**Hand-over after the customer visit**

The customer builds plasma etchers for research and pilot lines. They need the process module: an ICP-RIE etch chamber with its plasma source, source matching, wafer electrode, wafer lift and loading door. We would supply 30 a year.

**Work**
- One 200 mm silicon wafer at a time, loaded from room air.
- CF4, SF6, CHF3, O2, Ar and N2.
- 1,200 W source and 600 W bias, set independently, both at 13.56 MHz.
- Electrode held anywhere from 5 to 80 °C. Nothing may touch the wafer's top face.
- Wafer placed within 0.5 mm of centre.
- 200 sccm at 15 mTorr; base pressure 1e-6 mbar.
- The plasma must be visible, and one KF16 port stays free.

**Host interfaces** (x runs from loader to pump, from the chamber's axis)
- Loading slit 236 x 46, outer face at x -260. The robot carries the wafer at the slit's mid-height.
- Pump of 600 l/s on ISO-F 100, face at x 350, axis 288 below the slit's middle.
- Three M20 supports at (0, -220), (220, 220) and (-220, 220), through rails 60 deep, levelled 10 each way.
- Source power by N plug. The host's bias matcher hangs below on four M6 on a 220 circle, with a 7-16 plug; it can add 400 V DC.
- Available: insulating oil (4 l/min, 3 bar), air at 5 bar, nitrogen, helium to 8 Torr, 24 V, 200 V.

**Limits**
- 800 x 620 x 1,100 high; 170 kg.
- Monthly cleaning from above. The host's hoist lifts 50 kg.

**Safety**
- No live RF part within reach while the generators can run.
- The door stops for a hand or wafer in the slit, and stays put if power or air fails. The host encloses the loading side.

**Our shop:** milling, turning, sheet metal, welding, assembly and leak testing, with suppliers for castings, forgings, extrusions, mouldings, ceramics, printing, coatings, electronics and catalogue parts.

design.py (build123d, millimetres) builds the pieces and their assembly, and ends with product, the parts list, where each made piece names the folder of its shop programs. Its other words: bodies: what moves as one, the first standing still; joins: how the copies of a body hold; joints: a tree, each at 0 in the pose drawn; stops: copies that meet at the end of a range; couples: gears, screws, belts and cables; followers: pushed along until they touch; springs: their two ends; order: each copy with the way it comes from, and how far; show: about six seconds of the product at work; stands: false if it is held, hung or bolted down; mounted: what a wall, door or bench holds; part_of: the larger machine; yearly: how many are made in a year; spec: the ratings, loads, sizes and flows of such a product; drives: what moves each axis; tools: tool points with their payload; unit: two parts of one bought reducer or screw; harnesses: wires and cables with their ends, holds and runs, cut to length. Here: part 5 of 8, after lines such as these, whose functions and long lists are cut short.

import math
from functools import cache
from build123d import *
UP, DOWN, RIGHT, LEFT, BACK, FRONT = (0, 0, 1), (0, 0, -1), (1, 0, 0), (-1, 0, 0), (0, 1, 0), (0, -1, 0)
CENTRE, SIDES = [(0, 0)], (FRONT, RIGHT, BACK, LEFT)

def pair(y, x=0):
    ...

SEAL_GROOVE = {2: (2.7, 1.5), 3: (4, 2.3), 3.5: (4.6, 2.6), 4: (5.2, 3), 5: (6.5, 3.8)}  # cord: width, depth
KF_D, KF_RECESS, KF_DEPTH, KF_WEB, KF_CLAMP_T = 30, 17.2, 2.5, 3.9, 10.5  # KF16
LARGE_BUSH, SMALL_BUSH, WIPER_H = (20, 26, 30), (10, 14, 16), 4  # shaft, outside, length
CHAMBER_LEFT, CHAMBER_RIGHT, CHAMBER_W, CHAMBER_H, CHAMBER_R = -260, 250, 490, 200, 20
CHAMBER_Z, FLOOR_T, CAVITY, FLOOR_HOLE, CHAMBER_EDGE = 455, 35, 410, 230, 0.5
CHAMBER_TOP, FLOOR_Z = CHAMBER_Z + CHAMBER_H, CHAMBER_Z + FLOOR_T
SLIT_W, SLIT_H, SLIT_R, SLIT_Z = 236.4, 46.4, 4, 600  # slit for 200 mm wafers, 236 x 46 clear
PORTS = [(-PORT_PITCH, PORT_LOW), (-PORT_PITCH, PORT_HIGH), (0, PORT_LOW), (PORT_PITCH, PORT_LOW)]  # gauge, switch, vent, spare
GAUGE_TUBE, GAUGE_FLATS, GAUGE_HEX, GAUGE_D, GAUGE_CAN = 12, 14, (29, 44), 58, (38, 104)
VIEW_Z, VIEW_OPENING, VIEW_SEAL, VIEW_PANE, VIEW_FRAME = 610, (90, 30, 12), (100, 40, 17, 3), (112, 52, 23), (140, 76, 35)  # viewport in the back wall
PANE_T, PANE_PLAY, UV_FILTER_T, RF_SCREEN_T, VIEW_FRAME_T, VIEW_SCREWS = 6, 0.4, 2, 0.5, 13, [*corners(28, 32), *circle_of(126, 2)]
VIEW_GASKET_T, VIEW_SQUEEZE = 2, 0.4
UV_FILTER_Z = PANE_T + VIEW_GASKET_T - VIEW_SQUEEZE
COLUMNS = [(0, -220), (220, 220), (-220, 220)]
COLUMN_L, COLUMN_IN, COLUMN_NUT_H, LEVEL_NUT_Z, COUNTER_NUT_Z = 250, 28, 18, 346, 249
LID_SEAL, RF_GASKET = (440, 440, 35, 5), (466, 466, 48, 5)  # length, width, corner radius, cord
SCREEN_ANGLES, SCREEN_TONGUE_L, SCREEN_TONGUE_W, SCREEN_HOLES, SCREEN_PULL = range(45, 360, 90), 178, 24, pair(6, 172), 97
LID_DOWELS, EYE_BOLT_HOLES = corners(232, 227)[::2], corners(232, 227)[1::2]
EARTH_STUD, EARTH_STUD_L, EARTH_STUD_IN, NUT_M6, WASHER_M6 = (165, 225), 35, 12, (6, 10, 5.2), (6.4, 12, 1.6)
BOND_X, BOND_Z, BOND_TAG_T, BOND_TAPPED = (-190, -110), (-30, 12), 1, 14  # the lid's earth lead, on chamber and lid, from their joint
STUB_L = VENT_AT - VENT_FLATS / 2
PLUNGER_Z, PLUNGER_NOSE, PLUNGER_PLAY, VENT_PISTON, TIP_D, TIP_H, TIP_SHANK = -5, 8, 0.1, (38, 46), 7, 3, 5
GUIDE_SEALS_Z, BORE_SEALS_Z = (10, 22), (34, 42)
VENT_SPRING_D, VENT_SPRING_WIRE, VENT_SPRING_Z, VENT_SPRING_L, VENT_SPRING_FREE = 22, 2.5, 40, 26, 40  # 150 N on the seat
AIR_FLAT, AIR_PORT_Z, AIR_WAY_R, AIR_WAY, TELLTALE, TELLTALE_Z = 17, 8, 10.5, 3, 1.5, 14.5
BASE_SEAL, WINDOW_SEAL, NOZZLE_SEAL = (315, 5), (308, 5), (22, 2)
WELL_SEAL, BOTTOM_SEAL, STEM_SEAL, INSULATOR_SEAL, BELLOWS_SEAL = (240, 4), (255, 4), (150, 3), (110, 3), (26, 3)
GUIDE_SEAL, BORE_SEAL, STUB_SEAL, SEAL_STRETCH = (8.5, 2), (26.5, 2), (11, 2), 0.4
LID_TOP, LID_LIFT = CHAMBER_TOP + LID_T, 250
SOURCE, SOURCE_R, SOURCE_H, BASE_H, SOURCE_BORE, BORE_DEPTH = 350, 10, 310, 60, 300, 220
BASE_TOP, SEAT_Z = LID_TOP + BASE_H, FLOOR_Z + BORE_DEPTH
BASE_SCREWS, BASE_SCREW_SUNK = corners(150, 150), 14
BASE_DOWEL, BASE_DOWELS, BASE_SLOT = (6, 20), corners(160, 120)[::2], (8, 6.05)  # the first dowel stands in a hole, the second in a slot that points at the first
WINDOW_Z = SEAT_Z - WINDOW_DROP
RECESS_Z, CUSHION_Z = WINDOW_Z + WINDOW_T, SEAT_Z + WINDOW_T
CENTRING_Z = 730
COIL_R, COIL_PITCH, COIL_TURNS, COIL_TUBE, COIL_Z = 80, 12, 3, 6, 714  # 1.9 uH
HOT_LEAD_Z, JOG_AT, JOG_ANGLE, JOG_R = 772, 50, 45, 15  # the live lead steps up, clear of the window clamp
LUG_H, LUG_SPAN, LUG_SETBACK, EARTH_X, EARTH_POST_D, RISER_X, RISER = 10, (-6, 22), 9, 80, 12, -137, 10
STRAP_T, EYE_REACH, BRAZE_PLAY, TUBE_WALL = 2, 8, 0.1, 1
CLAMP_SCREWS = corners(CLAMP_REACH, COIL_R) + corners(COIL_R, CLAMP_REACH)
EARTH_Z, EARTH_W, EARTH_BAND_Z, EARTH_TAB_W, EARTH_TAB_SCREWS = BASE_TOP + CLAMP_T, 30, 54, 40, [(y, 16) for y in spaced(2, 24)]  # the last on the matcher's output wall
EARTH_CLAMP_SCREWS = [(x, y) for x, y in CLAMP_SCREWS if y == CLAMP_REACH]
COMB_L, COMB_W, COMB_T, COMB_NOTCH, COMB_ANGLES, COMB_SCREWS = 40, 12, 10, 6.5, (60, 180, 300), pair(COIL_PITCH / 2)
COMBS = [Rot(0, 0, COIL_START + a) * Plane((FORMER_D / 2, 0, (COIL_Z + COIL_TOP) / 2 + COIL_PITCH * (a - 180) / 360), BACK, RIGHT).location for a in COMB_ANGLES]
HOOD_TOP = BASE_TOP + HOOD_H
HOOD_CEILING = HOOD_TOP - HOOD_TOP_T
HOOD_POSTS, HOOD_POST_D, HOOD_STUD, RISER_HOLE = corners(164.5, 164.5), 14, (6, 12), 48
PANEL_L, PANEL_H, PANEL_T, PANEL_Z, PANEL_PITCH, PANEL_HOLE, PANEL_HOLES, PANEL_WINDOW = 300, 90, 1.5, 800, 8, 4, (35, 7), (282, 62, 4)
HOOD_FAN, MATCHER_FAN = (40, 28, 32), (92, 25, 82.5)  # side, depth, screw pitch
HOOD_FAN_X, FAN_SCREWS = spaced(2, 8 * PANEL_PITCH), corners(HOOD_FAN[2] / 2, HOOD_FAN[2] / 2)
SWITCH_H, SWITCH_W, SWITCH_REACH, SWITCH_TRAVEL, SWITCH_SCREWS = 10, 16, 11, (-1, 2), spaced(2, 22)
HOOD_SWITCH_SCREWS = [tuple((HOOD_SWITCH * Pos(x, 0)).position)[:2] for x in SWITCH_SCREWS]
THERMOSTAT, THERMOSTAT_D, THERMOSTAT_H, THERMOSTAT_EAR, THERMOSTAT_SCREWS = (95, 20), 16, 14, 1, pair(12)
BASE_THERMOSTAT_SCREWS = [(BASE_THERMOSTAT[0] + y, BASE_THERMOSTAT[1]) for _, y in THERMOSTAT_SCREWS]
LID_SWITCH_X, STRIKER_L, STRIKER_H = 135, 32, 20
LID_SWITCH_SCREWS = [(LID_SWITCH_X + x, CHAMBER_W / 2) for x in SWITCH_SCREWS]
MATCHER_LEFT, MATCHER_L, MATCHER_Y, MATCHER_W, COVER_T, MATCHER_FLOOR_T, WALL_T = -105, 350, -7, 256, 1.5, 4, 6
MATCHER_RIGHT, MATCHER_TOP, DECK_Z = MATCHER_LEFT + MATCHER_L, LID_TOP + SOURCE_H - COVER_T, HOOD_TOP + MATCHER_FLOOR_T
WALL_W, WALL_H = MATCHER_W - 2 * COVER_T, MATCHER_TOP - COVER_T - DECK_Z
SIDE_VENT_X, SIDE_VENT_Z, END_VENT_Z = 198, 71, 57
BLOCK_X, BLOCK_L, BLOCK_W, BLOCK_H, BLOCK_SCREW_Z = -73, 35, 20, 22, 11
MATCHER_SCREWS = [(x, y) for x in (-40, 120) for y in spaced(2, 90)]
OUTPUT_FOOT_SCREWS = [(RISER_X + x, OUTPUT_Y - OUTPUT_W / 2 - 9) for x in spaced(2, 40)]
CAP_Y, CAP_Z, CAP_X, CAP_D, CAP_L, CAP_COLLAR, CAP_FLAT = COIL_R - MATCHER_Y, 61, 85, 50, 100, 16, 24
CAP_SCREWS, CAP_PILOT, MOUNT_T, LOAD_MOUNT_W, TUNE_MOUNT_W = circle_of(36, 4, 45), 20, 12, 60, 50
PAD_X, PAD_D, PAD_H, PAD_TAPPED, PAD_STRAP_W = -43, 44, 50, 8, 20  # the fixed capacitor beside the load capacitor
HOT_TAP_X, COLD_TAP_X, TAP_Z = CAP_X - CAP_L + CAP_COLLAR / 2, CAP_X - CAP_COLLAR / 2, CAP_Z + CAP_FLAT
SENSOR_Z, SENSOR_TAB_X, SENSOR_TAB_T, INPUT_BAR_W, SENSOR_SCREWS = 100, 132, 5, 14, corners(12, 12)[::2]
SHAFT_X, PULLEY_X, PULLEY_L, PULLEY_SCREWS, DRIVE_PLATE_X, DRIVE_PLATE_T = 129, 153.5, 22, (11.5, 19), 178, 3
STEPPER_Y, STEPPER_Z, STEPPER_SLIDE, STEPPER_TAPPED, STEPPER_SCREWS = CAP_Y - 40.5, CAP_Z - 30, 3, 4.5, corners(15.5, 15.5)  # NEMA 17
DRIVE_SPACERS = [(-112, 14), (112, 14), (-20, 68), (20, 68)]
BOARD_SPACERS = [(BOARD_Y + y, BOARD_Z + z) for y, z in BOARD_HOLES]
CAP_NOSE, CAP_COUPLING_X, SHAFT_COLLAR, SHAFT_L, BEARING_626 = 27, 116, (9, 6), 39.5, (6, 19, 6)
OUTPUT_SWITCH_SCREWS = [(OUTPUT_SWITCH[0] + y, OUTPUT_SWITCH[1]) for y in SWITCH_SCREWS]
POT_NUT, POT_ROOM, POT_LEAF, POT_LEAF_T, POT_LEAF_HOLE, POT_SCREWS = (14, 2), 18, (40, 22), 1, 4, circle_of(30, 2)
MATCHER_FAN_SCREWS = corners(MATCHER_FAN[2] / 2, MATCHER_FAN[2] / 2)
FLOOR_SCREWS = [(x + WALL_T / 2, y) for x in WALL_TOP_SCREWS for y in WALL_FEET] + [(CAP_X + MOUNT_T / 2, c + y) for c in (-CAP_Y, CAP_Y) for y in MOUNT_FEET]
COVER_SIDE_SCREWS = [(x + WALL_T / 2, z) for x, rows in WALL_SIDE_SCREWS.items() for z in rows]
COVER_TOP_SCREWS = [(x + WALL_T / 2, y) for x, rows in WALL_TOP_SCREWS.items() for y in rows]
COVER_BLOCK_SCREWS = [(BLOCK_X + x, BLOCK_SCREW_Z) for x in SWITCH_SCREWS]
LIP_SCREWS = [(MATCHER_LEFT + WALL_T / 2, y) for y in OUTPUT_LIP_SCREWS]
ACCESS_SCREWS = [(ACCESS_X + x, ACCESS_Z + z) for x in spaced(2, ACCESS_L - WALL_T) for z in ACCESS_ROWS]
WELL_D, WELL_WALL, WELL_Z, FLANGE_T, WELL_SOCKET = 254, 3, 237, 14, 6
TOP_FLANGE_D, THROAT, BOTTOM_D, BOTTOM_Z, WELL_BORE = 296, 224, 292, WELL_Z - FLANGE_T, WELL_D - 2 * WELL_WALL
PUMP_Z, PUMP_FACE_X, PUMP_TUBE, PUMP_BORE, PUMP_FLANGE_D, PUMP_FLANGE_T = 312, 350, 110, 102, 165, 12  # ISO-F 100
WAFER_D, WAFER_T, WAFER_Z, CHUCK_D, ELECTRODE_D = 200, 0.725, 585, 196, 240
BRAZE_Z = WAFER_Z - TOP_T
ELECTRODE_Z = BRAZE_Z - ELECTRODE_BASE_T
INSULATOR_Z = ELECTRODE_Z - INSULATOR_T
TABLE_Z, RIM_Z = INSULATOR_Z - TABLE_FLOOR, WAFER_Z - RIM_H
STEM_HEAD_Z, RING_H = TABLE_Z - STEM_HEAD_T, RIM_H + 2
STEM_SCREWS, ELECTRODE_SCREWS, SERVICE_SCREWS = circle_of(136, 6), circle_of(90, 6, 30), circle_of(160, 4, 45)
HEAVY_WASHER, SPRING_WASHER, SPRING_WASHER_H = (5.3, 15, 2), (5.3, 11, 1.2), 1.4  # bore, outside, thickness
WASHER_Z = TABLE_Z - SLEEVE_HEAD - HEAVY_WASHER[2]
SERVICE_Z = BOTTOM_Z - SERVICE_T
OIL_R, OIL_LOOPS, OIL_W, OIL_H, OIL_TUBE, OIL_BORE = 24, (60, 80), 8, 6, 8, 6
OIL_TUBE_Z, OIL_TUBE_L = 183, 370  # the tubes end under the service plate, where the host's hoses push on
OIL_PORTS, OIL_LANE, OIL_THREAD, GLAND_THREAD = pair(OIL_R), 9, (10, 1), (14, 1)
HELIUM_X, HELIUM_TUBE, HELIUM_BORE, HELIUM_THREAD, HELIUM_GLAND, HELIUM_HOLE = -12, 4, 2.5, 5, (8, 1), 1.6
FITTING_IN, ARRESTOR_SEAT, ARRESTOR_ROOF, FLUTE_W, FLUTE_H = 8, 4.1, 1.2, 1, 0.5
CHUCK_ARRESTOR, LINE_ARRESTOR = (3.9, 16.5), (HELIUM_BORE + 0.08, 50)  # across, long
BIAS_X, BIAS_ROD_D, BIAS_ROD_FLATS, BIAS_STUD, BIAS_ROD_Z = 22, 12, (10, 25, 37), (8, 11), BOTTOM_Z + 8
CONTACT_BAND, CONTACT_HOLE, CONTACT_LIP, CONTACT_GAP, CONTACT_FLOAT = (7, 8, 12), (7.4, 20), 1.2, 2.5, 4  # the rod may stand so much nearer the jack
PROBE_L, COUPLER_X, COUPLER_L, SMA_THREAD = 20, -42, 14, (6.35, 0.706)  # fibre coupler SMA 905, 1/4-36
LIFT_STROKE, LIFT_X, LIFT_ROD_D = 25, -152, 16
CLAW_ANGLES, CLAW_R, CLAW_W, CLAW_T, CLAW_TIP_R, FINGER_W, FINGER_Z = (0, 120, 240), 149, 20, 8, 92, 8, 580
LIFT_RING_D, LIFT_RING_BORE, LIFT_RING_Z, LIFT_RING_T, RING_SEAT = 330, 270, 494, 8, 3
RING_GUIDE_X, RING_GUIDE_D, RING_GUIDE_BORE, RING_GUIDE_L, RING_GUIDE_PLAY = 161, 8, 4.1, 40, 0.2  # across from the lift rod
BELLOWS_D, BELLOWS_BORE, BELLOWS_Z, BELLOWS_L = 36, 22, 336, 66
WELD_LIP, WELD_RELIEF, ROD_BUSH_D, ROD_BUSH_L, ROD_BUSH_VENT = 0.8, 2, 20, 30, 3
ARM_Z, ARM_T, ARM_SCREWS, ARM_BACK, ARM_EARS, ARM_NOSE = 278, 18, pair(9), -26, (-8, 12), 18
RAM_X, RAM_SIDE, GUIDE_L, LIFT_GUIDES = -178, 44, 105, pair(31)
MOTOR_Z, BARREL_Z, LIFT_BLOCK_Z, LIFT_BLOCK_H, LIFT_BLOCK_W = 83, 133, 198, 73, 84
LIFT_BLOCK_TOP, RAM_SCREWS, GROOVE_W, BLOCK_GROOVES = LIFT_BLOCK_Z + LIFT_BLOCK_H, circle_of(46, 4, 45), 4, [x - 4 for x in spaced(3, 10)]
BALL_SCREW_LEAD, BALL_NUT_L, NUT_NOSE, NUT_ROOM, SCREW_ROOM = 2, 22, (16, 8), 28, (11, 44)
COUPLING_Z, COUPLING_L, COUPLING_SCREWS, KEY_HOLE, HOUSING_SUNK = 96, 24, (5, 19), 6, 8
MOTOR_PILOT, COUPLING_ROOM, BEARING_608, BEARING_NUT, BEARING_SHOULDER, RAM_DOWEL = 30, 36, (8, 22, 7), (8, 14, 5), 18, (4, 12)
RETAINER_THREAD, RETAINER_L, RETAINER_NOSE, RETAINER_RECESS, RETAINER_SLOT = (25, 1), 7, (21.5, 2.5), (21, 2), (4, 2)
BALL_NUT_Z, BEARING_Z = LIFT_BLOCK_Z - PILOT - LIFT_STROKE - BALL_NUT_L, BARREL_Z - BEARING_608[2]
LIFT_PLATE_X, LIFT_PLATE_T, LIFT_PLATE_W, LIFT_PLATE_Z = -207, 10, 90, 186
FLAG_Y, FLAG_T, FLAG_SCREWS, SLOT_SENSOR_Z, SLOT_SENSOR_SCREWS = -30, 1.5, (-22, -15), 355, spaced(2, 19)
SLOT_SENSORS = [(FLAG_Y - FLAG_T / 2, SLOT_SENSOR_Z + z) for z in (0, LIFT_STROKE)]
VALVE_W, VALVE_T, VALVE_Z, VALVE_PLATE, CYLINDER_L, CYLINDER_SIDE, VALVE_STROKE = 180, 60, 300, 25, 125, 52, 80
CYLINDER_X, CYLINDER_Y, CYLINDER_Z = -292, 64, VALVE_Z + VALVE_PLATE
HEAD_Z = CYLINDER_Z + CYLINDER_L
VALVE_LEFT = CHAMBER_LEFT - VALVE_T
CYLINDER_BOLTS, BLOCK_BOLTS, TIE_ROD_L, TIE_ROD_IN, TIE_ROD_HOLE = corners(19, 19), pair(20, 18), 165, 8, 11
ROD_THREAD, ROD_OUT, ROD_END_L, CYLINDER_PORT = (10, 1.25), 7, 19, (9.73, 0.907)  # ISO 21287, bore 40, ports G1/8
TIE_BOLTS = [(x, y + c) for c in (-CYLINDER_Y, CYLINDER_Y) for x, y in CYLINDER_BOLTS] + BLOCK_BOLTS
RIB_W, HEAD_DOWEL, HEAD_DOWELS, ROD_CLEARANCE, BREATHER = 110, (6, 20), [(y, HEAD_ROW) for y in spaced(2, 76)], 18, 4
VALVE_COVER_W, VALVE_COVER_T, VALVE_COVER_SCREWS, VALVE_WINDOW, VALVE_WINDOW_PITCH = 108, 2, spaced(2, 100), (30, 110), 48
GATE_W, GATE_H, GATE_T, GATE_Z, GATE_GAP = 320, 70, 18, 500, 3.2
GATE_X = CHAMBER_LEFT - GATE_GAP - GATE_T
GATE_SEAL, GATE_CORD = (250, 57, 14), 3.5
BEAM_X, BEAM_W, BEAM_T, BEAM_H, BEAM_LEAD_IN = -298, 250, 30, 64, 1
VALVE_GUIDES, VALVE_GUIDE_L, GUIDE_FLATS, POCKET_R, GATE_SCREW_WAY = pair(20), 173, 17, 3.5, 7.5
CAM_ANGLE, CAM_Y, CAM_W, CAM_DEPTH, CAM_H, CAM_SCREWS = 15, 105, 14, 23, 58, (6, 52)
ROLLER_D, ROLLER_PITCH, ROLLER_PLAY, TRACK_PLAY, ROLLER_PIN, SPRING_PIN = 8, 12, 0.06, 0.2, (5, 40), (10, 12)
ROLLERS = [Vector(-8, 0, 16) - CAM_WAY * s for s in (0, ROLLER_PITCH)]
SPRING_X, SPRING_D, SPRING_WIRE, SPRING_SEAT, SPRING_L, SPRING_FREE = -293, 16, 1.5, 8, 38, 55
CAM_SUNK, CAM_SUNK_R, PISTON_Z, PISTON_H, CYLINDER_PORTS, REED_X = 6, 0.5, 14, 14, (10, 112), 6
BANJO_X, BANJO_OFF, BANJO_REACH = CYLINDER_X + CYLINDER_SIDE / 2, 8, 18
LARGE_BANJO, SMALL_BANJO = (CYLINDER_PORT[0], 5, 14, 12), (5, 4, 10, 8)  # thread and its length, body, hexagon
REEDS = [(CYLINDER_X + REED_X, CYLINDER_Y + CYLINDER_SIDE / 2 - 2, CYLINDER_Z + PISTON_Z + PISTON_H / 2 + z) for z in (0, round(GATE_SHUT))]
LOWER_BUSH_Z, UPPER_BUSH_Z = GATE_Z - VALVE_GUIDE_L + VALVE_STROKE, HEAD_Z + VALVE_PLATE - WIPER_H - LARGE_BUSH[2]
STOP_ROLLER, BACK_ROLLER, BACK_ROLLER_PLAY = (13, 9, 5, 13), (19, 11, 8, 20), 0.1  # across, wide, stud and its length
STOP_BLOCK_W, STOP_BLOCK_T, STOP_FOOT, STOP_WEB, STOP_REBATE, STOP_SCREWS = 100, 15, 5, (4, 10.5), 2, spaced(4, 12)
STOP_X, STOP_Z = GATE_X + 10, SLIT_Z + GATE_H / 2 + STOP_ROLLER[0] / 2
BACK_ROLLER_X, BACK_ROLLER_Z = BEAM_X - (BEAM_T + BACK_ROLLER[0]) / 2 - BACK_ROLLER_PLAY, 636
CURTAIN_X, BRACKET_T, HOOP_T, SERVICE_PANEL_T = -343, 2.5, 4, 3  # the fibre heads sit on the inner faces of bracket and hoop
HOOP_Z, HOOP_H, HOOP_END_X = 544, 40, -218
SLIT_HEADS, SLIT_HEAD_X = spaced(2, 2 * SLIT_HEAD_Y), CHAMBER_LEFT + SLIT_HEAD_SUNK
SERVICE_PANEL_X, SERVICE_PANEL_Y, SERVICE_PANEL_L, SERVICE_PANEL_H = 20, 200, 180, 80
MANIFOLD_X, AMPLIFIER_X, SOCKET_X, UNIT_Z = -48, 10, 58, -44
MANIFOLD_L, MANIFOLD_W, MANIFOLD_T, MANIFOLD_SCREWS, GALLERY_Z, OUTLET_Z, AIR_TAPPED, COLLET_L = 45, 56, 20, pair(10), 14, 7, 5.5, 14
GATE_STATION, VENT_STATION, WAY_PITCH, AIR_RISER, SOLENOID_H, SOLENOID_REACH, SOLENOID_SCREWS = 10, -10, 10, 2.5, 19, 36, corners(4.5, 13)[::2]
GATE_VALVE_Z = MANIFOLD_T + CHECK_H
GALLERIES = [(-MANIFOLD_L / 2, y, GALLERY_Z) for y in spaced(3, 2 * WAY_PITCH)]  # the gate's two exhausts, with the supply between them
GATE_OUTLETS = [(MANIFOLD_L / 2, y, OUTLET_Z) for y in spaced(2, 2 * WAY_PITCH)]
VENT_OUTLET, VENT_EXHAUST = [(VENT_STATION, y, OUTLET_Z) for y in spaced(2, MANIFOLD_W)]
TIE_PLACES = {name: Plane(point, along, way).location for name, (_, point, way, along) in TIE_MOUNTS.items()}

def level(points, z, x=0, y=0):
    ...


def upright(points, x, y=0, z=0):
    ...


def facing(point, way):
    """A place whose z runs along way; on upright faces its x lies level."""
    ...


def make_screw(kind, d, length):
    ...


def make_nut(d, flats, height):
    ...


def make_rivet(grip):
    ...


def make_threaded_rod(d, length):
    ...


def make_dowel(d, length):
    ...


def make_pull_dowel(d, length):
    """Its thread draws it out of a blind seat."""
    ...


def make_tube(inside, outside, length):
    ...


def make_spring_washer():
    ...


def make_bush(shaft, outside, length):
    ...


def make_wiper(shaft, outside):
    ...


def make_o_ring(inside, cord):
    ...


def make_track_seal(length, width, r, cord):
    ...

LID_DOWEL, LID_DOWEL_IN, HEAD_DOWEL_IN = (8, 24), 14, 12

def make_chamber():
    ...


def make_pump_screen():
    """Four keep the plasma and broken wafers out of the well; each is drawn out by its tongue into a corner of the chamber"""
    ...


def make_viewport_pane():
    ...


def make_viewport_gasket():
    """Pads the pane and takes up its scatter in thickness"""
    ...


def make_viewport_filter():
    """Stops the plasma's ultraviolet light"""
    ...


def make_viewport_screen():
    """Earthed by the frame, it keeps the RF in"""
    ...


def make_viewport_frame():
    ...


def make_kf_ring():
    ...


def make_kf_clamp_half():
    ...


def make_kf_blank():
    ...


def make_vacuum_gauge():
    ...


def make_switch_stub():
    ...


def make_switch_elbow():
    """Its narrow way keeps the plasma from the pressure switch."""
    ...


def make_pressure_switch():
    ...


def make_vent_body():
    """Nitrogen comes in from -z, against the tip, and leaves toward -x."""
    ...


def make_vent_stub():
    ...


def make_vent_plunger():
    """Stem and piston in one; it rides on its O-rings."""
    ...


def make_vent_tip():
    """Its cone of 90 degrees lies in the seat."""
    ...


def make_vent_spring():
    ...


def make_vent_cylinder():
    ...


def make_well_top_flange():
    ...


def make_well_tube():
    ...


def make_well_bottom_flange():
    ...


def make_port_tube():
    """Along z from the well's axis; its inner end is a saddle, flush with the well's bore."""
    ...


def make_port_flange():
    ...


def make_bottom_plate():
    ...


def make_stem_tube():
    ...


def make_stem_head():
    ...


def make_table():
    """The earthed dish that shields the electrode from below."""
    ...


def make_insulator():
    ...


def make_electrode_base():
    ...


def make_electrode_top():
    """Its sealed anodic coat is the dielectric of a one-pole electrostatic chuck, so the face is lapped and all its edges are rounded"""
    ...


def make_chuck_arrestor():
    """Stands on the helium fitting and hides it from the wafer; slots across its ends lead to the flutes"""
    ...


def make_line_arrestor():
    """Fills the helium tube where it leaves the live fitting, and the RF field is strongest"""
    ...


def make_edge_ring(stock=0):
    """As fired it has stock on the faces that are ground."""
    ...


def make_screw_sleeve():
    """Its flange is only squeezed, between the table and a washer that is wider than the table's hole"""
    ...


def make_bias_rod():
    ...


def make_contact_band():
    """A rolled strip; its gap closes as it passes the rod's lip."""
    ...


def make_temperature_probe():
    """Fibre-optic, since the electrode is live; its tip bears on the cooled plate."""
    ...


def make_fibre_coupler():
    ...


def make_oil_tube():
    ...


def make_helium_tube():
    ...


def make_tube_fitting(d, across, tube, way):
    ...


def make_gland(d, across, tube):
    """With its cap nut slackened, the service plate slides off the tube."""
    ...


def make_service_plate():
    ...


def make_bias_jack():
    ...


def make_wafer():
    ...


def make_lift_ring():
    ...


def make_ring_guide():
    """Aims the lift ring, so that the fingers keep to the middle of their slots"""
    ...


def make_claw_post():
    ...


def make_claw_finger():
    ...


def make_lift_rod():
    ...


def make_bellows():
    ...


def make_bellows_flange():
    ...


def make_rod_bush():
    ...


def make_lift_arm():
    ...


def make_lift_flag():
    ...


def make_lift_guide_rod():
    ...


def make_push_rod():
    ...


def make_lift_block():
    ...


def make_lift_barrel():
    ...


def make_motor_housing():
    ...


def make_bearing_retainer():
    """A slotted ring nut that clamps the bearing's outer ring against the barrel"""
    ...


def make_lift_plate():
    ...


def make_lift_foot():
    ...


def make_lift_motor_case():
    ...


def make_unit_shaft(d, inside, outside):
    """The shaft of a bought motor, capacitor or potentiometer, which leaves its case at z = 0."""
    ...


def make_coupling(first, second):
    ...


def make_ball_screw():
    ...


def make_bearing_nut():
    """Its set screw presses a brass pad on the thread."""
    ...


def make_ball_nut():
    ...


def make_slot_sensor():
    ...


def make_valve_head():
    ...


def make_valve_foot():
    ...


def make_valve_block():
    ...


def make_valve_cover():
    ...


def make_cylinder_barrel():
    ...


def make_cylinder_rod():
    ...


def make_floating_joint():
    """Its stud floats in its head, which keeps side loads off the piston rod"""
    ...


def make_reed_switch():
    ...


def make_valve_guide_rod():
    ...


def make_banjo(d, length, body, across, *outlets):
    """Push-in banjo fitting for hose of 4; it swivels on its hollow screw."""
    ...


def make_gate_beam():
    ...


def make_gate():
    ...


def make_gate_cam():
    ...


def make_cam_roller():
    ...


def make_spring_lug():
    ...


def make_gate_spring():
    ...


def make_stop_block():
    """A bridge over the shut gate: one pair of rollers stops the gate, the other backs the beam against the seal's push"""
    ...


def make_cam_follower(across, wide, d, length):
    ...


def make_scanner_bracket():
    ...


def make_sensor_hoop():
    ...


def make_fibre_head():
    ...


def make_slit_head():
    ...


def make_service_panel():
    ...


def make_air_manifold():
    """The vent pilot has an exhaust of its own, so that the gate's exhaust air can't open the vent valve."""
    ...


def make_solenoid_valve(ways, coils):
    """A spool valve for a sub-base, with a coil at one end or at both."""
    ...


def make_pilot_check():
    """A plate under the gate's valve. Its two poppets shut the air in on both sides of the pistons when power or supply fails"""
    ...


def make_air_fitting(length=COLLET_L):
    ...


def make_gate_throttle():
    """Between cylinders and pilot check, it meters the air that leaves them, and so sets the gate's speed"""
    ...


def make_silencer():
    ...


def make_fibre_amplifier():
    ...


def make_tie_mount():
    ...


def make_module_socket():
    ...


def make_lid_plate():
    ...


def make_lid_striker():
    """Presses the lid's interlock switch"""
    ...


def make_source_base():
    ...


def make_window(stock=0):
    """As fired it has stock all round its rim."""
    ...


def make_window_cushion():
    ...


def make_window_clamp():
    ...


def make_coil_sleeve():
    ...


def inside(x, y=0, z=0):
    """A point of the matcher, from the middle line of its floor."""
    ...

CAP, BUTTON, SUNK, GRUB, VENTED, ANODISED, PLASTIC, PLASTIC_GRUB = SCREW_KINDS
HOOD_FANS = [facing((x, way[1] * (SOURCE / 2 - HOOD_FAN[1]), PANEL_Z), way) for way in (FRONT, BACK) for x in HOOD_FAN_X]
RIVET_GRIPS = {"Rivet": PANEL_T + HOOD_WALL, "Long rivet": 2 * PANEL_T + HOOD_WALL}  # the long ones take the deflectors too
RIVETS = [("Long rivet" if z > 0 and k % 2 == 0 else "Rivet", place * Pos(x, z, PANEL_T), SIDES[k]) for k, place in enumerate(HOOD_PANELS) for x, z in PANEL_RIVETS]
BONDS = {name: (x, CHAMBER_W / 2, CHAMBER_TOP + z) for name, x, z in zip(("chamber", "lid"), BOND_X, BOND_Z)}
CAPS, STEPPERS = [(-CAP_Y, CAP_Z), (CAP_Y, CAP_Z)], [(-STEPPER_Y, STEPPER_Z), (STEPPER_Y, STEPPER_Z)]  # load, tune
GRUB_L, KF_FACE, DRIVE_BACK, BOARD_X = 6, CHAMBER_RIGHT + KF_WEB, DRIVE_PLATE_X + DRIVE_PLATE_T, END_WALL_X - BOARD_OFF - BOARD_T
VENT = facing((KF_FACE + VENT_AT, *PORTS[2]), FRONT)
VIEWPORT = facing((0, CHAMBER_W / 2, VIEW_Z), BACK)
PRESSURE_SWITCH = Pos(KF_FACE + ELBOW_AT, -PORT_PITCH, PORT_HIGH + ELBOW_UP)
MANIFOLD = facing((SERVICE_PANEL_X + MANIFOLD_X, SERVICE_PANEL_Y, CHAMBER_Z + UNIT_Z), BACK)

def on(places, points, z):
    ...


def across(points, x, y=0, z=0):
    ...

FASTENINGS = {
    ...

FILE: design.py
    "source base": (CAP, 8, 60, level(BASE_SCREWS, BASE_TOP - BASE_SCREW_SUNK), UP),
    **{f"centring {k}": (PLASTIC_GRUB, 6, 12, [(way[0] * SOURCE / 2, way[1] * SOURCE / 2, CENTRING_Z)], way) for k, way in enumerate(SIDES)},
    "window clamp": (CAP, 5, 16, level([p for p in CLAMP_SCREWS if p not in EARTH_CLAMP_SCREWS], EARTH_Z), UP),
    "earth": (CAP, 5, 16, level(EARTH_CLAMP_SCREWS, EARTH_Z + STRAP_T), UP),
    "earth post": (BUTTON, 5, 12, [(EARTH_X, COIL_R, EARTH_Z + STRAP_T)], UP),
    "earth tab": (BUTTON, 5, 8, across(EARTH_TAB_SCREWS, MATCHER_LEFT - STRAP_T, CAP_Y), LEFT),
    **{f"{name} bond": (BUTTON, 5, 12, [(x, y + BOND_TAG_T, z)], BACK) for name, (x, y, z) in BONDS.items()},
    "coil lugs": (BUTTON, 5, 20, [(EARTH_X, COIL_R, COIL_Z - LUG_H / 2), (RISER_X, COIL_R, HOT_LEAD_Z - LUG_H / 2)], DOWN),
    **{f"comb {k}": (PLASTIC, 3, 16, on([comb], COMB_SCREWS, COMB_T), tuple(comb.z_axis.direction)) for k, comb in enumerate(COMBS)},
    "lid switch": (BUTTON, 3, 16, level(LID_SWITCH_SCREWS, CHAMBER_TOP - SWITCH_REACH, y=SWITCH_H), BACK),
    "lid striker": (BUTTON, 3, 16, level(LID_SWITCH_SCREWS, CHAMBER_TOP + STRIKER_H / 2, y=SWITCH_H), BACK),
    "hood switch": (BUTTON, 3, 14, level(HOOD_SWITCH_SCREWS, HOOD_CEILING - SWITCH_H), DOWN),
    "thermostat": (BUTTON, 3, 5, level(THERMOSTAT_SCREWS, HOOD_CEILING - THERMOSTAT_EAR, *THERMOSTAT), DOWN),
    "base thermostat": (BUTTON, 3, 6, upright(BASE_THERMOSTAT_SCREWS, SOURCE / 2 + THERMOSTAT_EAR), RIGHT),
    "hood": (BUTTON, 5, 12, level(HOOD_POSTS, HOOD_TOP), UP),
    "front fans": (BUTTON, 3, 35, on(HOOD_FANS[:2], FAN_SCREWS, HOOD_FAN[1] + PANEL_T), FRONT),
    "back fans": (BUTTON, 3, 35, on(HOOD_FANS[2:], FAN_SCREWS, HOOD_FAN[1] + PANEL_T), BACK),
    "matcher floor": (SUNK, 3, 10, level(FLOOR_SCREWS, HOOD_TOP, y=MATCHER_Y), DOWN),
    "matcher": (BUTTON, 4, 10, level(MATCHER_SCREWS, DECK_Z, y=MATCHER_Y), UP),
    "cover switch": (CAP, 3, 35, [inside(BLOCK_X + x, SWITCH_REACH - WALL_W / 2, BLOCK_H + SWITCH_H) for x in SWITCH_SCREWS], UP),
    "output switch": (BUTTON, 3, 16, across(OUTPUT_SWITCH_SCREWS, MATCHER_LEFT - SWITCH_H), LEFT),
    "matcher fan": (CAP, 3, 30, across(MATCHER_FAN_SCREWS, MATCHER_LEFT + WALL_T + MATCHER_FAN[1], z=END_VENT_Z), RIGHT),
    "load capacitor": (CAP, 4, 20, across(CAP_SCREWS, CAP_X + MOUNT_T, *CAPS[0]), RIGHT),
    "tune capacitor": (CAP, 4, 20, across(CAP_SCREWS, CAP_X + MOUNT_T, *CAPS[1]), RIGHT),
    "pad foot": (SUNK, 5, 10, [inside(PAD_X, -CAP_Y, -MATCHER_FLOOR_T)], DOWN),
    "pad top": (BUTTON, 5, 8, [inside(PAD_X, -CAP_Y, PAD_H + STRAP_T)], UP),
    "pad strap": (BUTTON, 6, 10, [inside(CAP_X - CAP_L - STRAP_T, *CAPS[0])], LEFT),
    "link bar": (BUTTON, 5, 20, [inside(HOT_TAP_X, -CAP_Y, TAP_Z + LUG_H + STRAP_T), inside(COLD_TAP_X, CAP_Y, TAP_Z + LUG_H)], UP),
    "input bar": (BUTTON, 5, 8, [inside(SENSOR_TAB_X, -CAP_Y, TAP_Z + LUG_H + STRAP_T)], UP),
    "rf sensor": (CAP, 3, 12, across(SENSOR_SCREWS, MATCHER_RIGHT, -CAP_Y, SENSOR_Z), RIGHT),
    **{f"{name} shaft": (GRUB, 3, GRUB_L, [inside(x, y, z + 3 + GRUB_L) for x in (*(CAP_COUPLING_X + s for s in COUPLING_SCREWS), *(PULLEY_X + s for s in PULLEY_SCREWS))], UP) for name, (y, z) in zip(("load", "tune"), CAPS)},
    **{f"{name} motor": (GRUB, 3, GRUB_L, [inside(PULLEY_X + PULLEY_SCREWS[0], y, z + 2.5 + GRUB_L)], UP) for name, (y, z) in zip(("load", "tune"), STEPPERS)},
    "steppers": (BUTTON, 3, 6, [p for motor in STEPPERS for p in across(STEPPER_SCREWS, DRIVE_PLATE_X, *motor)], LEFT),
    "potentiometers": (BUTTON, 3, 5, [p for cap in CAPS for p in across(POT_SCREWS, DRIVE_BACK + POT_LEAF_T, *cap)], RIGHT),
    "drive plate": (BUTTON, 4, 10, across(DRIVE_SPACERS, DRIVE_BACK), RIGHT),
    "board": (BUTTON, 3, 6, across(BOARD_SPACERS, BOARD_X), LEFT),
    "cover front": (BUTTON, 3, 6, [inside(x, -MATCHER_W / 2, z) for x, z in COVER_SIDE_SCREWS + COVER_BLOCK_SCREWS], FRONT),
    "cover back": (BUTTON, 3, 6, [inside(x, MATCHER_W / 2, z) for x, z in COVER_SIDE_SCREWS], BACK),
    "cover top": (BUTTON, 3, 6, level(COVER_TOP_SCREWS, MATCHER_TOP, y=MATCHER_Y), UP),
    "access plate": (BUTTON, 3, 8, [inside(x, -MATCHER_W / 2 - COVER_T, z) for x, z in ACCESS_SCREWS[:3]], FRONT),
    "access nuts": (BUTTON, 3, 5, [inside(x, -MATCHER_W / 2 - COVER_T, z) for x, z in ACCESS_SCREWS[3:]], FRONT),
    "riser": (BUTTON, 5, 20, [inside(RISER_X - RISER / 2, CAP_Y, CAP_Z)], LEFT),
    "output lip": (BUTTON, 3, 8, level(LIP_SCREWS, MATCHER_TOP + COVER_T, y=MATCHER_Y), UP),
    "output foot": (BUTTON, 3, 6, level(OUTPUT_FOOT_SCREWS, HOOD_TOP + COVER_T), UP),
}


def placed(points, way, piece):
    return [facing(p, way) * piece for p in points]


def screws_of(*kind):
    return [copy for *size, points, way in FASTENINGS.values() if tuple(size) == kind for copy in placed(points, way, make_screw(*kind))]


def rivets_of(kind):
    return [place * make_rivet(RIVET_GRIPS[kind]) for name, place, _ in RIVETS if name == kind]


def sealed(seal, z, way, x=0):
    """An O-ring in the groove that is sunk from z along way."""
    return Pos(x, 0, z + way[2] * SEAL_GROOVE[seal[1]][1] / 2) * make_o_ring(*seal)


if __name__ == "__main__":
    assembly = Compound(children=[
        Pos(0, 0, CHAMBER_Z) * make_chamber(),  # Chamber-1
        *placed(level(COLUMNS, CHAMBER_Z + COLUMN_IN), UP, make_threaded_rod(20, COLUMN_L)),  # Levelling column
        *placed([p for z in (CHAMBER_Z - COLUMN_NUT_H, LEVEL_NUT_Z, COUNTER_NUT_Z + COLUMN_NUT_H, COUNTER_NUT_Z) for p in level(COLUMNS, z)], UP, make_nut(20, 30, COLUMN_NUT_H)),  # Nut M20
        *placed(level(LID_DOWELS, CHAMBER_TOP - LID_DOWEL_IN), UP, make_dowel(*LID_DOWEL)),  # Lid dowel
        *placed(upright(HEAD_DOWELS, CHAMBER_LEFT + HEAD_DOWEL_IN), LEFT, make_dowel(*HEAD_DOWEL)),  # Valve dowel
        Pos(0, 0, CHAMBER_TOP - SEAL_GROOVE[LID_SEAL[3]][1] / 2) * make_track_seal(*LID_SEAL),  # Lid seal-1
        Pos(0, 0, CHAMBER_TOP - SEAL_GROOVE[RF_GASKET[3]][1] / 2) * make_track_seal(*RF_GASKET),  # RF gasket-1
        *[Pos(0, 0, FLOOR_Z) * Rot(0, 0, a) * make_pump_screen() for a in SCREEN_ANGLES],  # Pump screen
        VIEWPORT * Pos(0, 0, -SEAL_GROOVE[VIEW_SEAL[3]][1] / 2) * make_track_seal(*VIEW_SEAL),  # Viewport seal-1
        VIEWPORT * make_viewport_pane(),  # Viewport pane-1
        VIEWPORT * Pos(0, 0, PANE_T - VIEW_SQUEEZE / 2) * make_viewport_gasket(),  # Viewport gasket-1
        VIEWPORT * Pos(0, 0, UV_FILTER_Z) * make_viewport_filter(),  # Viewport filter-1
        VIEWPORT * Pos(0, 0, UV_FILTER_Z + UV_FILTER_T) * make_viewport_screen(),  # Viewport screen-1
        VIEWPORT * make_viewport_frame(),  # Viewport frame-1
        *placed(upright(PORTS, CHAMBER_RIGHT), RIGHT, make_kf_ring()),  # KF ring
        *placed(upright(PORTS, CHAMBER_RIGHT + KF_WEB / 2), RIGHT, make_o_ring(18, 5)),  # KF seal
        *[facing(p, RIGHT) * Rot(0, 0, a) * make_kf_clamp_half() for a in (0, 180) for p in upright(PORTS, CHAMBER_RIGHT)],  # KF clamp half
        facing((KF_FACE, *PORTS[0]), RIGHT) * make_vacuum_gauge(),  # Vacuum gauge-1
        facing((KF_FACE, *PORTS[1]), RIGHT) * make_switch_stub(),  # Switch stub-1
        facing((KF_FACE, *PORTS[1]), RIGHT) * sealed(GUIDE_SEAL, GAUGE_HEX[1], UP),  # Switch stub seal-1
        facing((KF_FACE, *PORTS[1]), RIGHT) * make_switch_elbow(),  # Switch elbow-1
        PRESSURE_SWITCH * sealed(STUB_SEAL, 0, DOWN),  # Elbow seal-1
        PRESSURE_SWITCH * make_pressure_switch(),  # Pressure switch-1
        facing((KF_FACE, *PORTS[3]), RIGHT) * make_kf_blank(),  # KF blank-1
        Pos(*EARTH_STUD, CHAMBER_Z + EARTH_STUD_IN) * make_threaded_rod(6, EARTH_STUD_L),  # Earth stud-1
        *placed([(*EARTH_STUD, CHAMBER_Z - z) for z in (0, NUT_M6[2] + 2 * WASHER_M6[2])], DOWN, make_nut(*NUT_M6)),  # Nut M6
        *placed([(*EARTH_STUD, CHAMBER_Z - NUT_M6[2] - z) for z in (0, WASHER_M6[2])], DOWN, make_tube(*WASHER_M6)),  # Washer M6

        Pos(0, 0, CHAMBER_Z - FLANGE_T) * make_well_top_flange(),  # Well top flange-1
        Pos(0, 0, WELL_Z + FLANGE_T - WELL_SOCKET) * make_well_tube(),  # Well tube-1
        Pos(0, 0, WELL_Z) * make_well_bottom_flange(),  # Well bottom flange-1
        facing((0, 0, PUMP_Z), RIGHT) * make_port_tube(),  # Port tube-1
        facing((PUMP_FACE_X - PUMP_FLANGE_T, 0, PUMP_Z), RIGHT) * make_port_flange(),  # Port flange-1
        sealed(WELL_SEAL, CHAMBER_Z, DOWN),  # Well seal-1
        sealed(BOTTOM_SEAL, WELL_Z, DOWN),  # Bottom seal-1
        Pos(0, 0, BOTTOM_Z) * make_bottom_plate(),  # Bottom plate-1
        Pos(0, 0, WELL_Z) * make_stem_tube(),  # Stem tube-1
        Pos(0, 0, STEM_HEAD_Z) * make_stem_head(),  # Stem head-1
        sealed(STEM_SEAL, TABLE_Z, DOWN),  # Stem seal-1
        Pos(0, 0, TABLE_Z) * make_table(),  # Table-1
        *[sealed(INSULATOR_SEAL, z, way) for z, way in ((INSULATOR_Z, DOWN), (ELECTRODE_Z, UP))],  # Insulator seal
        Pos(0, 0, INSULATOR_Z) * make_insulator(),  # Insulator-1
        Pos(0, 0, ELECTRODE_Z) * make_electrode_base(),  # Electrode base-1
        Pos(0, 0, BRAZE_Z) * make_electrode_top(),  # Electrode top-1
        Pos(0, 0, RIM_Z) * make_edge_ring(),  # Edge ring-1
        Pos(0, 0, WAFER_Z) * make_wafer(),  # Wafer-1
        *placed(level(ELECTRODE_SCREWS, TABLE_Z), UP, make_screw_sleeve()),  # Screw sleeve
        *placed(level(ELECTRODE_SCREWS, WASHER_Z), UP, make_tube(*HEAVY_WASHER)),  # Heavy washer M5
        *placed(level(ELECTRODE_SCREWS, WASHER_Z), DOWN, make_spring_washer()),  # Spring washer M5
        Pos(BIAS_X, 0, ELECTRODE_Z) * make_bias_rod(),  # Bias rod-1
        Pos(BIAS_X, 0, BIAS_ROD_Z + CONTACT_LIP) * make_contact_band(),  # Contact band-1
        Pos(0, 0, ELECTRODE_Z) * make_temperature_probe(),  # Temperature probe-1
        Pos(COUPLER_X, 0, SERVICE_Z) * make_fibre_coupler(),  # Fibre coupler-1
        *placed(level(OIL_PORTS, ELECTRODE_Z), UP, make_tube_fitting(OIL_THREAD[0], 14, OIL_TUBE, OIL_BORE)),  # Oil fitting
        *placed(level(OIL_PORTS, OIL_TUBE_Z), UP, make_oil_tube()),  # Oil tube
        *placed(level(OIL_PORTS, SERVICE_Z), UP, make_gland(GLAND_THREAD[0], 17, OIL_TUBE)),  # Oil gland
        Pos(HELIUM_X, 0, ELECTRODE_Z) * make_tube_fitting(HELIUM_THREAD, 8, HELIUM_TUBE, HELIUM_BORE),  # Helium fitting-1
        Pos(HELIUM_X, 0, OIL_TUBE_Z) * make_helium_tube(),  # Helium tube-1
        Pos(HELIUM_X, 0, ELECTRODE_Z + FITTING_IN) * make_chuck_arrestor(),  # Chuck arrestor-1
        Pos(HELIUM_X, 0, OIL_TUBE_Z + OIL_TUBE_L - LINE_ARRESTOR[1]) * make_line_arrestor(),  # Line arrestor-1
        Pos(HELIUM_X, 0, SERVICE_Z) * make_gland(HELIUM_GLAND[0], 10, HELIUM_TUBE),  # Helium gland-1
        Pos(0, 0, SERVICE_Z) * make_service_plate(),  # Service plate-1
        facing((BIAS_X, 0, SERVICE_Z), DOWN) * make_bias_jack(),  # Bias jack-1

        Pos(0, 0, LIFT_RING_Z) * make_lift_ring(),  # Lift ring-1
        Pos(RING_GUIDE_X, 0, FLOOR_Z) * make_ring_guide(),  # Ring guide-1

        *[Rot(0, 0, a) * Pos(CLAW_R, 0, LIFT_RING_Z + LIFT_RING_T) * make_claw_post() for a in CLAW_ANGLES],  # Claw post
        *[Rot(0, 0, a) * Pos(CLAW_R, 0, FINGER_Z) * make_claw_finger() for a in CLAW_ANGLES],  # Claw finger
        Pos(LIFT_X, 0, ARM_Z + ARM_T) * make_lift_rod(),  # Lift rod-1
        Pos(LIFT_X, 0, BELLOWS_Z) * make_bellows(),  # Bellows-1
        Pos(LIFT_X, 0, CHAMBER_Z) * make_bellows_flange(),  # Bellows flange-1
        Pos(LIFT_X, 0, CHAMBER_Z - ROD_BUSH_L) * make_rod_bush(),  # Rod bush-1
        sealed(BELLOWS_SEAL, CHAMBER_Z, DOWN, LIFT_X),  # Bellows seal-1
        Pos(RAM_X, 0, ARM_Z) * make_lift_arm(),  # Lift arm-1
        facing((RAM_X, FLAG_Y, ARM_Z + ARM_T / 2), FRONT) * make_lift_flag(),  # Lift flag-1
        *placed(upright(SLOT_SENSORS, LIFT_PLATE_X), RIGHT, make_slot_sensor()),  # Slot sensor
        *placed(level(LIFT_GUIDES, ARM_Z, RAM_X), UP, make_lift_guide_rod()),  # Lift guide rod
        *placed([p for z in (LIFT_BLOCK_Z, LIFT_BLOCK_TOP - WIPER_H - SMALL_BUSH[2]) for p in level(LIFT_GUIDES, z, RAM_X)], UP, make_bush(*SMALL_BUSH)),  # Small bush
        Pos(RAM_X, 0, LIFT_BLOCK_TOP - WIPER_H - LARGE_BUSH[2]) * make_bush(*LARGE_BUSH),  # Large bush-1
        *placed(level(LIFT_GUIDES, LIFT_BLOCK_TOP - WIPER_H, RAM_X), UP, make_wiper(*SMALL_BUSH[:2])),  # Small wiper
        Pos(RAM_X, 0, LIFT_BLOCK_TOP - WIPER_H) * make_wiper(*LARGE_BUSH[:2]),  # Large wiper-1
        *placed(level(RAM_SCREWS[1::2], BARREL_Z - RAM_DOWEL[1] / 2, RAM_X), UP, make_dowel(*RAM_DOWEL)),  # Barrel dowel
        Pos(RAM_X, 0, BALL_NUT_Z + BALL_NUT_L) * make_push_rod(),  # Push rod-1
        Pos(RAM_X, 0, BALL_NUT_Z) * make_ball_nut(),  # Ball nut-1
        Pos(RAM_X, 0, BARREL_Z) * make_ball_screw(),  # Ball screw-1
        Pos(RAM_X, 0, BEARING_Z) * make_tube(BEARING_608[0], 12.5, BEARING_608[2]),  # Screw bearing inner-1
        Pos(RAM_X, 0, BEARING_Z) * make_tube(13.1, *BEARING_608[1:]),  # Screw bearing outer-1
        Pos(RAM_X, 0, BEARING_Z - BEARING_NUT[2]) * make_bearing_nut(),  # Bearing nut-1
        Pos(RAM_X, 0, BEARING_Z - RETAINER_L) * make_bearing_retainer(),  # Bearing retainer-1
        Pos(RAM_X, 0, COUPLING_Z) * make_coupling(8, 6),  # Coupling-1
        Pos(RAM_X, 0, LIFT_BLOCK_Z) * make_lift_block(),  # Lift block-1
        Pos(RAM_X, 0, BARREL_Z) * make_lift_barrel(),  # Lift barrel-1
        Pos(RAM_X, 0, MOTOR_Z) * make_motor_housing(),  # Motor housing-1
        Pos(RAM_X, 0, MOTOR_Z) * make_lift_motor_case(),  # Lift motor case-1
        Pos(RAM_X, 0, MOTOR_Z) * make_unit_shaft(8, 30, 25),  # Lift motor shaft-1
        Pos(LIFT_PLATE_X, 0, LIFT_PLATE_Z) * make_lift_plate(),  # Lift plate-1
        Pos(LIFT_PLATE_X, 0, CHAMBER_Z) * make_lift_foot(),  # Lift foot-1

        Pos(CYLINDER_X, 0, HEAD_Z) * make_valve_head(),  # Valve head-1
        Pos(CYLINDER_X, 0, VALVE_Z) * make_valve_foot(),  # Valve foot-1
        *placed(level(TIE_BOLTS, HEAD_Z + TIE_ROD_IN, CYLINDER_X), UP, make_threaded_rod(5, TIE_ROD_L)),  # Tie rod
        *placed(level(TIE_BOLTS, VALVE_Z, CYLINDER_X), DOWN, make_nut(5, 8, 4.7)),  # Nut M5
        Pos(CYLINDER_X, 0, CYLINDER_Z) * make_valve_block(),  # Valve block-1
        facing((VALVE_LEFT + VALVE_COVER_T, 0, CYLINDER_Z + CYLINDER_L / 2), LEFT) * make_valve_cover(),  # Valve cover-1
        *placed(level(pair(CYLINDER_Y), CYLINDER_Z, CYLINDER_X), UP, make_cylinder_barrel()),  # Cylinder barrel
        *placed(level(pair(CYLINDER_Y), CYLINDER_Z, CYLINDER_X), UP, make_cylinder_rod()),  # Cylinder rod
        *placed(level(pair(CYLINDER_Y), HEAD_Z + ROD_OUT, CYLINDER_X), UP, make_floating_joint()),  # Floating joint
        *placed(REEDS, UP, make_reed_switch()),  # Reed switch
        *[facing((BANJO_X, -CYLINDER_Y, CYLINDER_Z + z), RIGHT) * make_banjo(*LARGE_BANJO, RIGHT) for z in CYLINDER_PORTS],  # Banjo elbow
        *[facing((BANJO_X, CYLINDER_Y, CYLINDER_Z + z), RIGHT) * make_banjo(*LARGE_BANJO, LEFT, RIGHT) for z in CYLINDER_PORTS],  # Banjo tee
        *placed([p for z in (LOWER_BUSH_Z, UPPER_BUSH_Z) for p in level(VALVE_GUIDES, z, BEAM_X)], UP, make_bush(*LARGE_BUSH)),  # Large bush
        *placed(level(VALVE_GUIDES, HEAD_Z + VALVE_PLATE - WIPER_H, BEAM_X), UP, make_wiper(*LARGE_BUSH[:2])),  # Large wiper
        *placed(level(VALVE_GUIDES, GATE_Z, BEAM_X), UP, make_valve_guide_rod()),  # Valve guide rod
        Pos(BEAM_X, 0, GATE_Z) * make_gate_beam(),  # Gate beam-1
        *[facing(p + Vector(GATE_X, -way[1] * BEAM_W / 2, GATE_Z), way) * make_pull_dowel(*ROLLER_PIN) for way in (BACK, FRONT) for p in ROLLERS],  # Roller pin
        *placed([p + Vector(GATE_X, y - CAM_W / 2, GATE_Z) for y in (-CAM_Y, CAM_Y) for p in ROLLERS], BACK, make_cam_roller()),  # Cam roller
        Pos(SPRING_X, 0, GATE_Z) * make_dowel(*SPRING_PIN),  # Spring pin-1
        Pos(SPRING_X, 0, GATE_Z + SPRING_SEAT) * make_gate_spring(),  # Gate spring-1
        Pos(GATE_X, 0, GATE_Z) * make_gate(),  # Gate-1
        *placed(level(pair(CAM_Y), GATE_Z, GATE_X), UP, make_gate_cam()),  # Gate cam
        Pos(GATE_X, 0, GATE_Z) * make_spring_lug(),  # Spring lug-1
        facing((GATE_X + GATE_T - SEAL_GROOVE[GATE_CORD][1] + GATE_CORD / 2, 0, GATE_Z + GATE_H / 2), RIGHT) * make_track_seal(*GATE_SEAL, GATE_CORD),  # Gate seal-1
        Pos(STOP_X, 0, STOP_Z) * make_stop_block(),  # Stop block-1
        *[facing((STOP_X, way[1] * STOP_BLOCK_W / 2, STOP_Z), way) * make_cam_follower(*STOP_ROLLER) for way in (FRONT, BACK)],  # Stop roller
        *[facing((BACK_ROLLER_X, way[1] * STOP_BLOCK_W / 2, BACK_ROLLER_Z), way) * make_cam_follower(*BACK_ROLLER) for way in (FRONT, BACK)],  # Back roller
        Pos(CHAMBER_LEFT, 0, CHAMBER_TOP) * make_scanner_bracket(),  # Scanner bracket-1
        Pos(CURTAIN_X, 0, HOOP_Z) * make_sensor_hoop(),  # Sensor hoop-1
        *[facing((CURTAIN_X, 0, z), RIGHT) * Rot(0, 0, a) * make_fibre_head() for z, a in ((HOOP_Z, 0), (STOP_Z, 180))],  # Fibre head
        *[facing((SLIT_HEAD_X, y, SLIT_Z), LEFT) * Rot(0, 0, a) * make_slit_head() for y, a in zip(SLIT_HEADS, (90, -90))],  # Slit fibre head
        Pos(SERVICE_PANEL_X, SERVICE_PANEL_Y, CHAMBER_Z) * make_service_panel(),  # Service panel-1
        MANIFOLD * make_air_manifold(),  # Air manifold-1
        MANIFOLD * Pos(GATE_STATION, 0, MANIFOLD_T) * make_pilot_check(),  # Pilot check-1
        MANIFOLD * Pos(GATE_STATION, 0, GATE_VALVE_Z) * make_solenoid_valve(5, 2),  # Gate solenoid valve-1
        MANIFOLD * Pos(VENT_STATION, 0, MANIFOLD_T) * make_solenoid_valve(3, 1),  # Vent solenoid valve-1
        *[MANIFOLD * facing(p, RIGHT) * make_gate_throttle() for p in GATE_OUTLETS],  # Gate throttle
        MANIFOLD * facing(VENT_OUTLET, FRONT) * make_air_fitting(),  # Air fitting-1
        *[MANIFOLD * facing(p, way) * make_silencer() for p, way in zip((VENT_EXHAUST, *GALLERIES[::2]), (BACK, LEFT, LEFT))],  # Silencer
        MANIFOLD * facing(GALLERIES[1], LEFT) * Rot(0, 0, 90) * make_banjo(*SMALL_BANJO, RIGHT),  # Small banjo elbow-1
        facing((SERVICE_PANEL_X + AMPLIFIER_X, SERVICE_PANEL_Y, CHAMBER_Z + UNIT_Z), BACK) * make_fibre_amplifier(),  # Fibre amplifier-1
        facing((SERVICE_PANEL_X + SOCKET_X, SERVICE_PANEL_Y, CHAMBER_Z + UNIT_Z), BACK) * make_module_socket(),  # Module socket-1
        *[place * make_tie_mount() for place in TIE_PLACES.values()],  # Tie mount

        facing((KF_FACE, *PORTS[2]), RIGHT) * make_vent_stub(),  # Vent stub-1
        facing((KF_FACE + STUB_L, *PORTS[2]), RIGHT) * sealed(STUB_SEAL, 0, UP),  # Vent stub seal-1
        VENT * make_vent_body(),  # Vent body-1
        VENT * make_vent_plunger(),  # Vent plunger-1
        VENT * Pos(0, 0, PLUNGER_Z) * make_vent_tip(),  # Vent tip-1
        *[VENT * Pos(0, 0, z) * make_o_ring(*GUIDE_SEAL) for z in GUIDE_SEALS_Z],  # Vent stem seal
        *[VENT * Pos(0, 0, z) * make_o_ring(*BORE_SEAL) for z in BORE_SEALS_Z],  # Vent cylinder seal
        VENT * Pos(0, 0, VENT_SPRING_Z) * make_vent_spring(),  # Vent spring-1
        VENT * make_vent_cylinder(),  # Vent cylinder-1
        VENT * facing((0, -AIR_FLAT, AIR_PORT_Z), FRONT) * Rot(0, 0, 180) * make_banjo(*SMALL_BANJO, RIGHT),  # Small banjo elbow-2

        Pos(0, 0, CHAMBER_TOP) * make_lid_plate(),  # Lid plate-1
        Pos(LID_SWITCH_X, CHAMBER_W / 2, CHAMBER_TOP) * make_lid_striker(),  # Lid striker-1
        *placed(level(BASE_DOWELS, LID_TOP - BASE_DOWEL[1] / 2), UP, make_dowel(*BASE_DOWEL)),  # Base dowel
        sealed(BASE_SEAL, LID_TOP, DOWN),  # Base seal-1
        Pos(0, 0, LID_TOP) * make_source_base(),  # Source base-1
        sealed(WINDOW_SEAL, SEAT_Z, DOWN),  # Window seal-1
        Pos(0, 0, WINDOW_Z) * make_window(),  # Window-1
        Pos(0, 0, CUSHION_Z) * make_window_cushion(),  # Window cushion-1
        Pos(0, 0, BASE_TOP) * make_window_clamp(),  # Window clamp-1
        Pos(0, 0, RECESS_Z) * make_coil_sleeve(),  # Coil sleeve-1
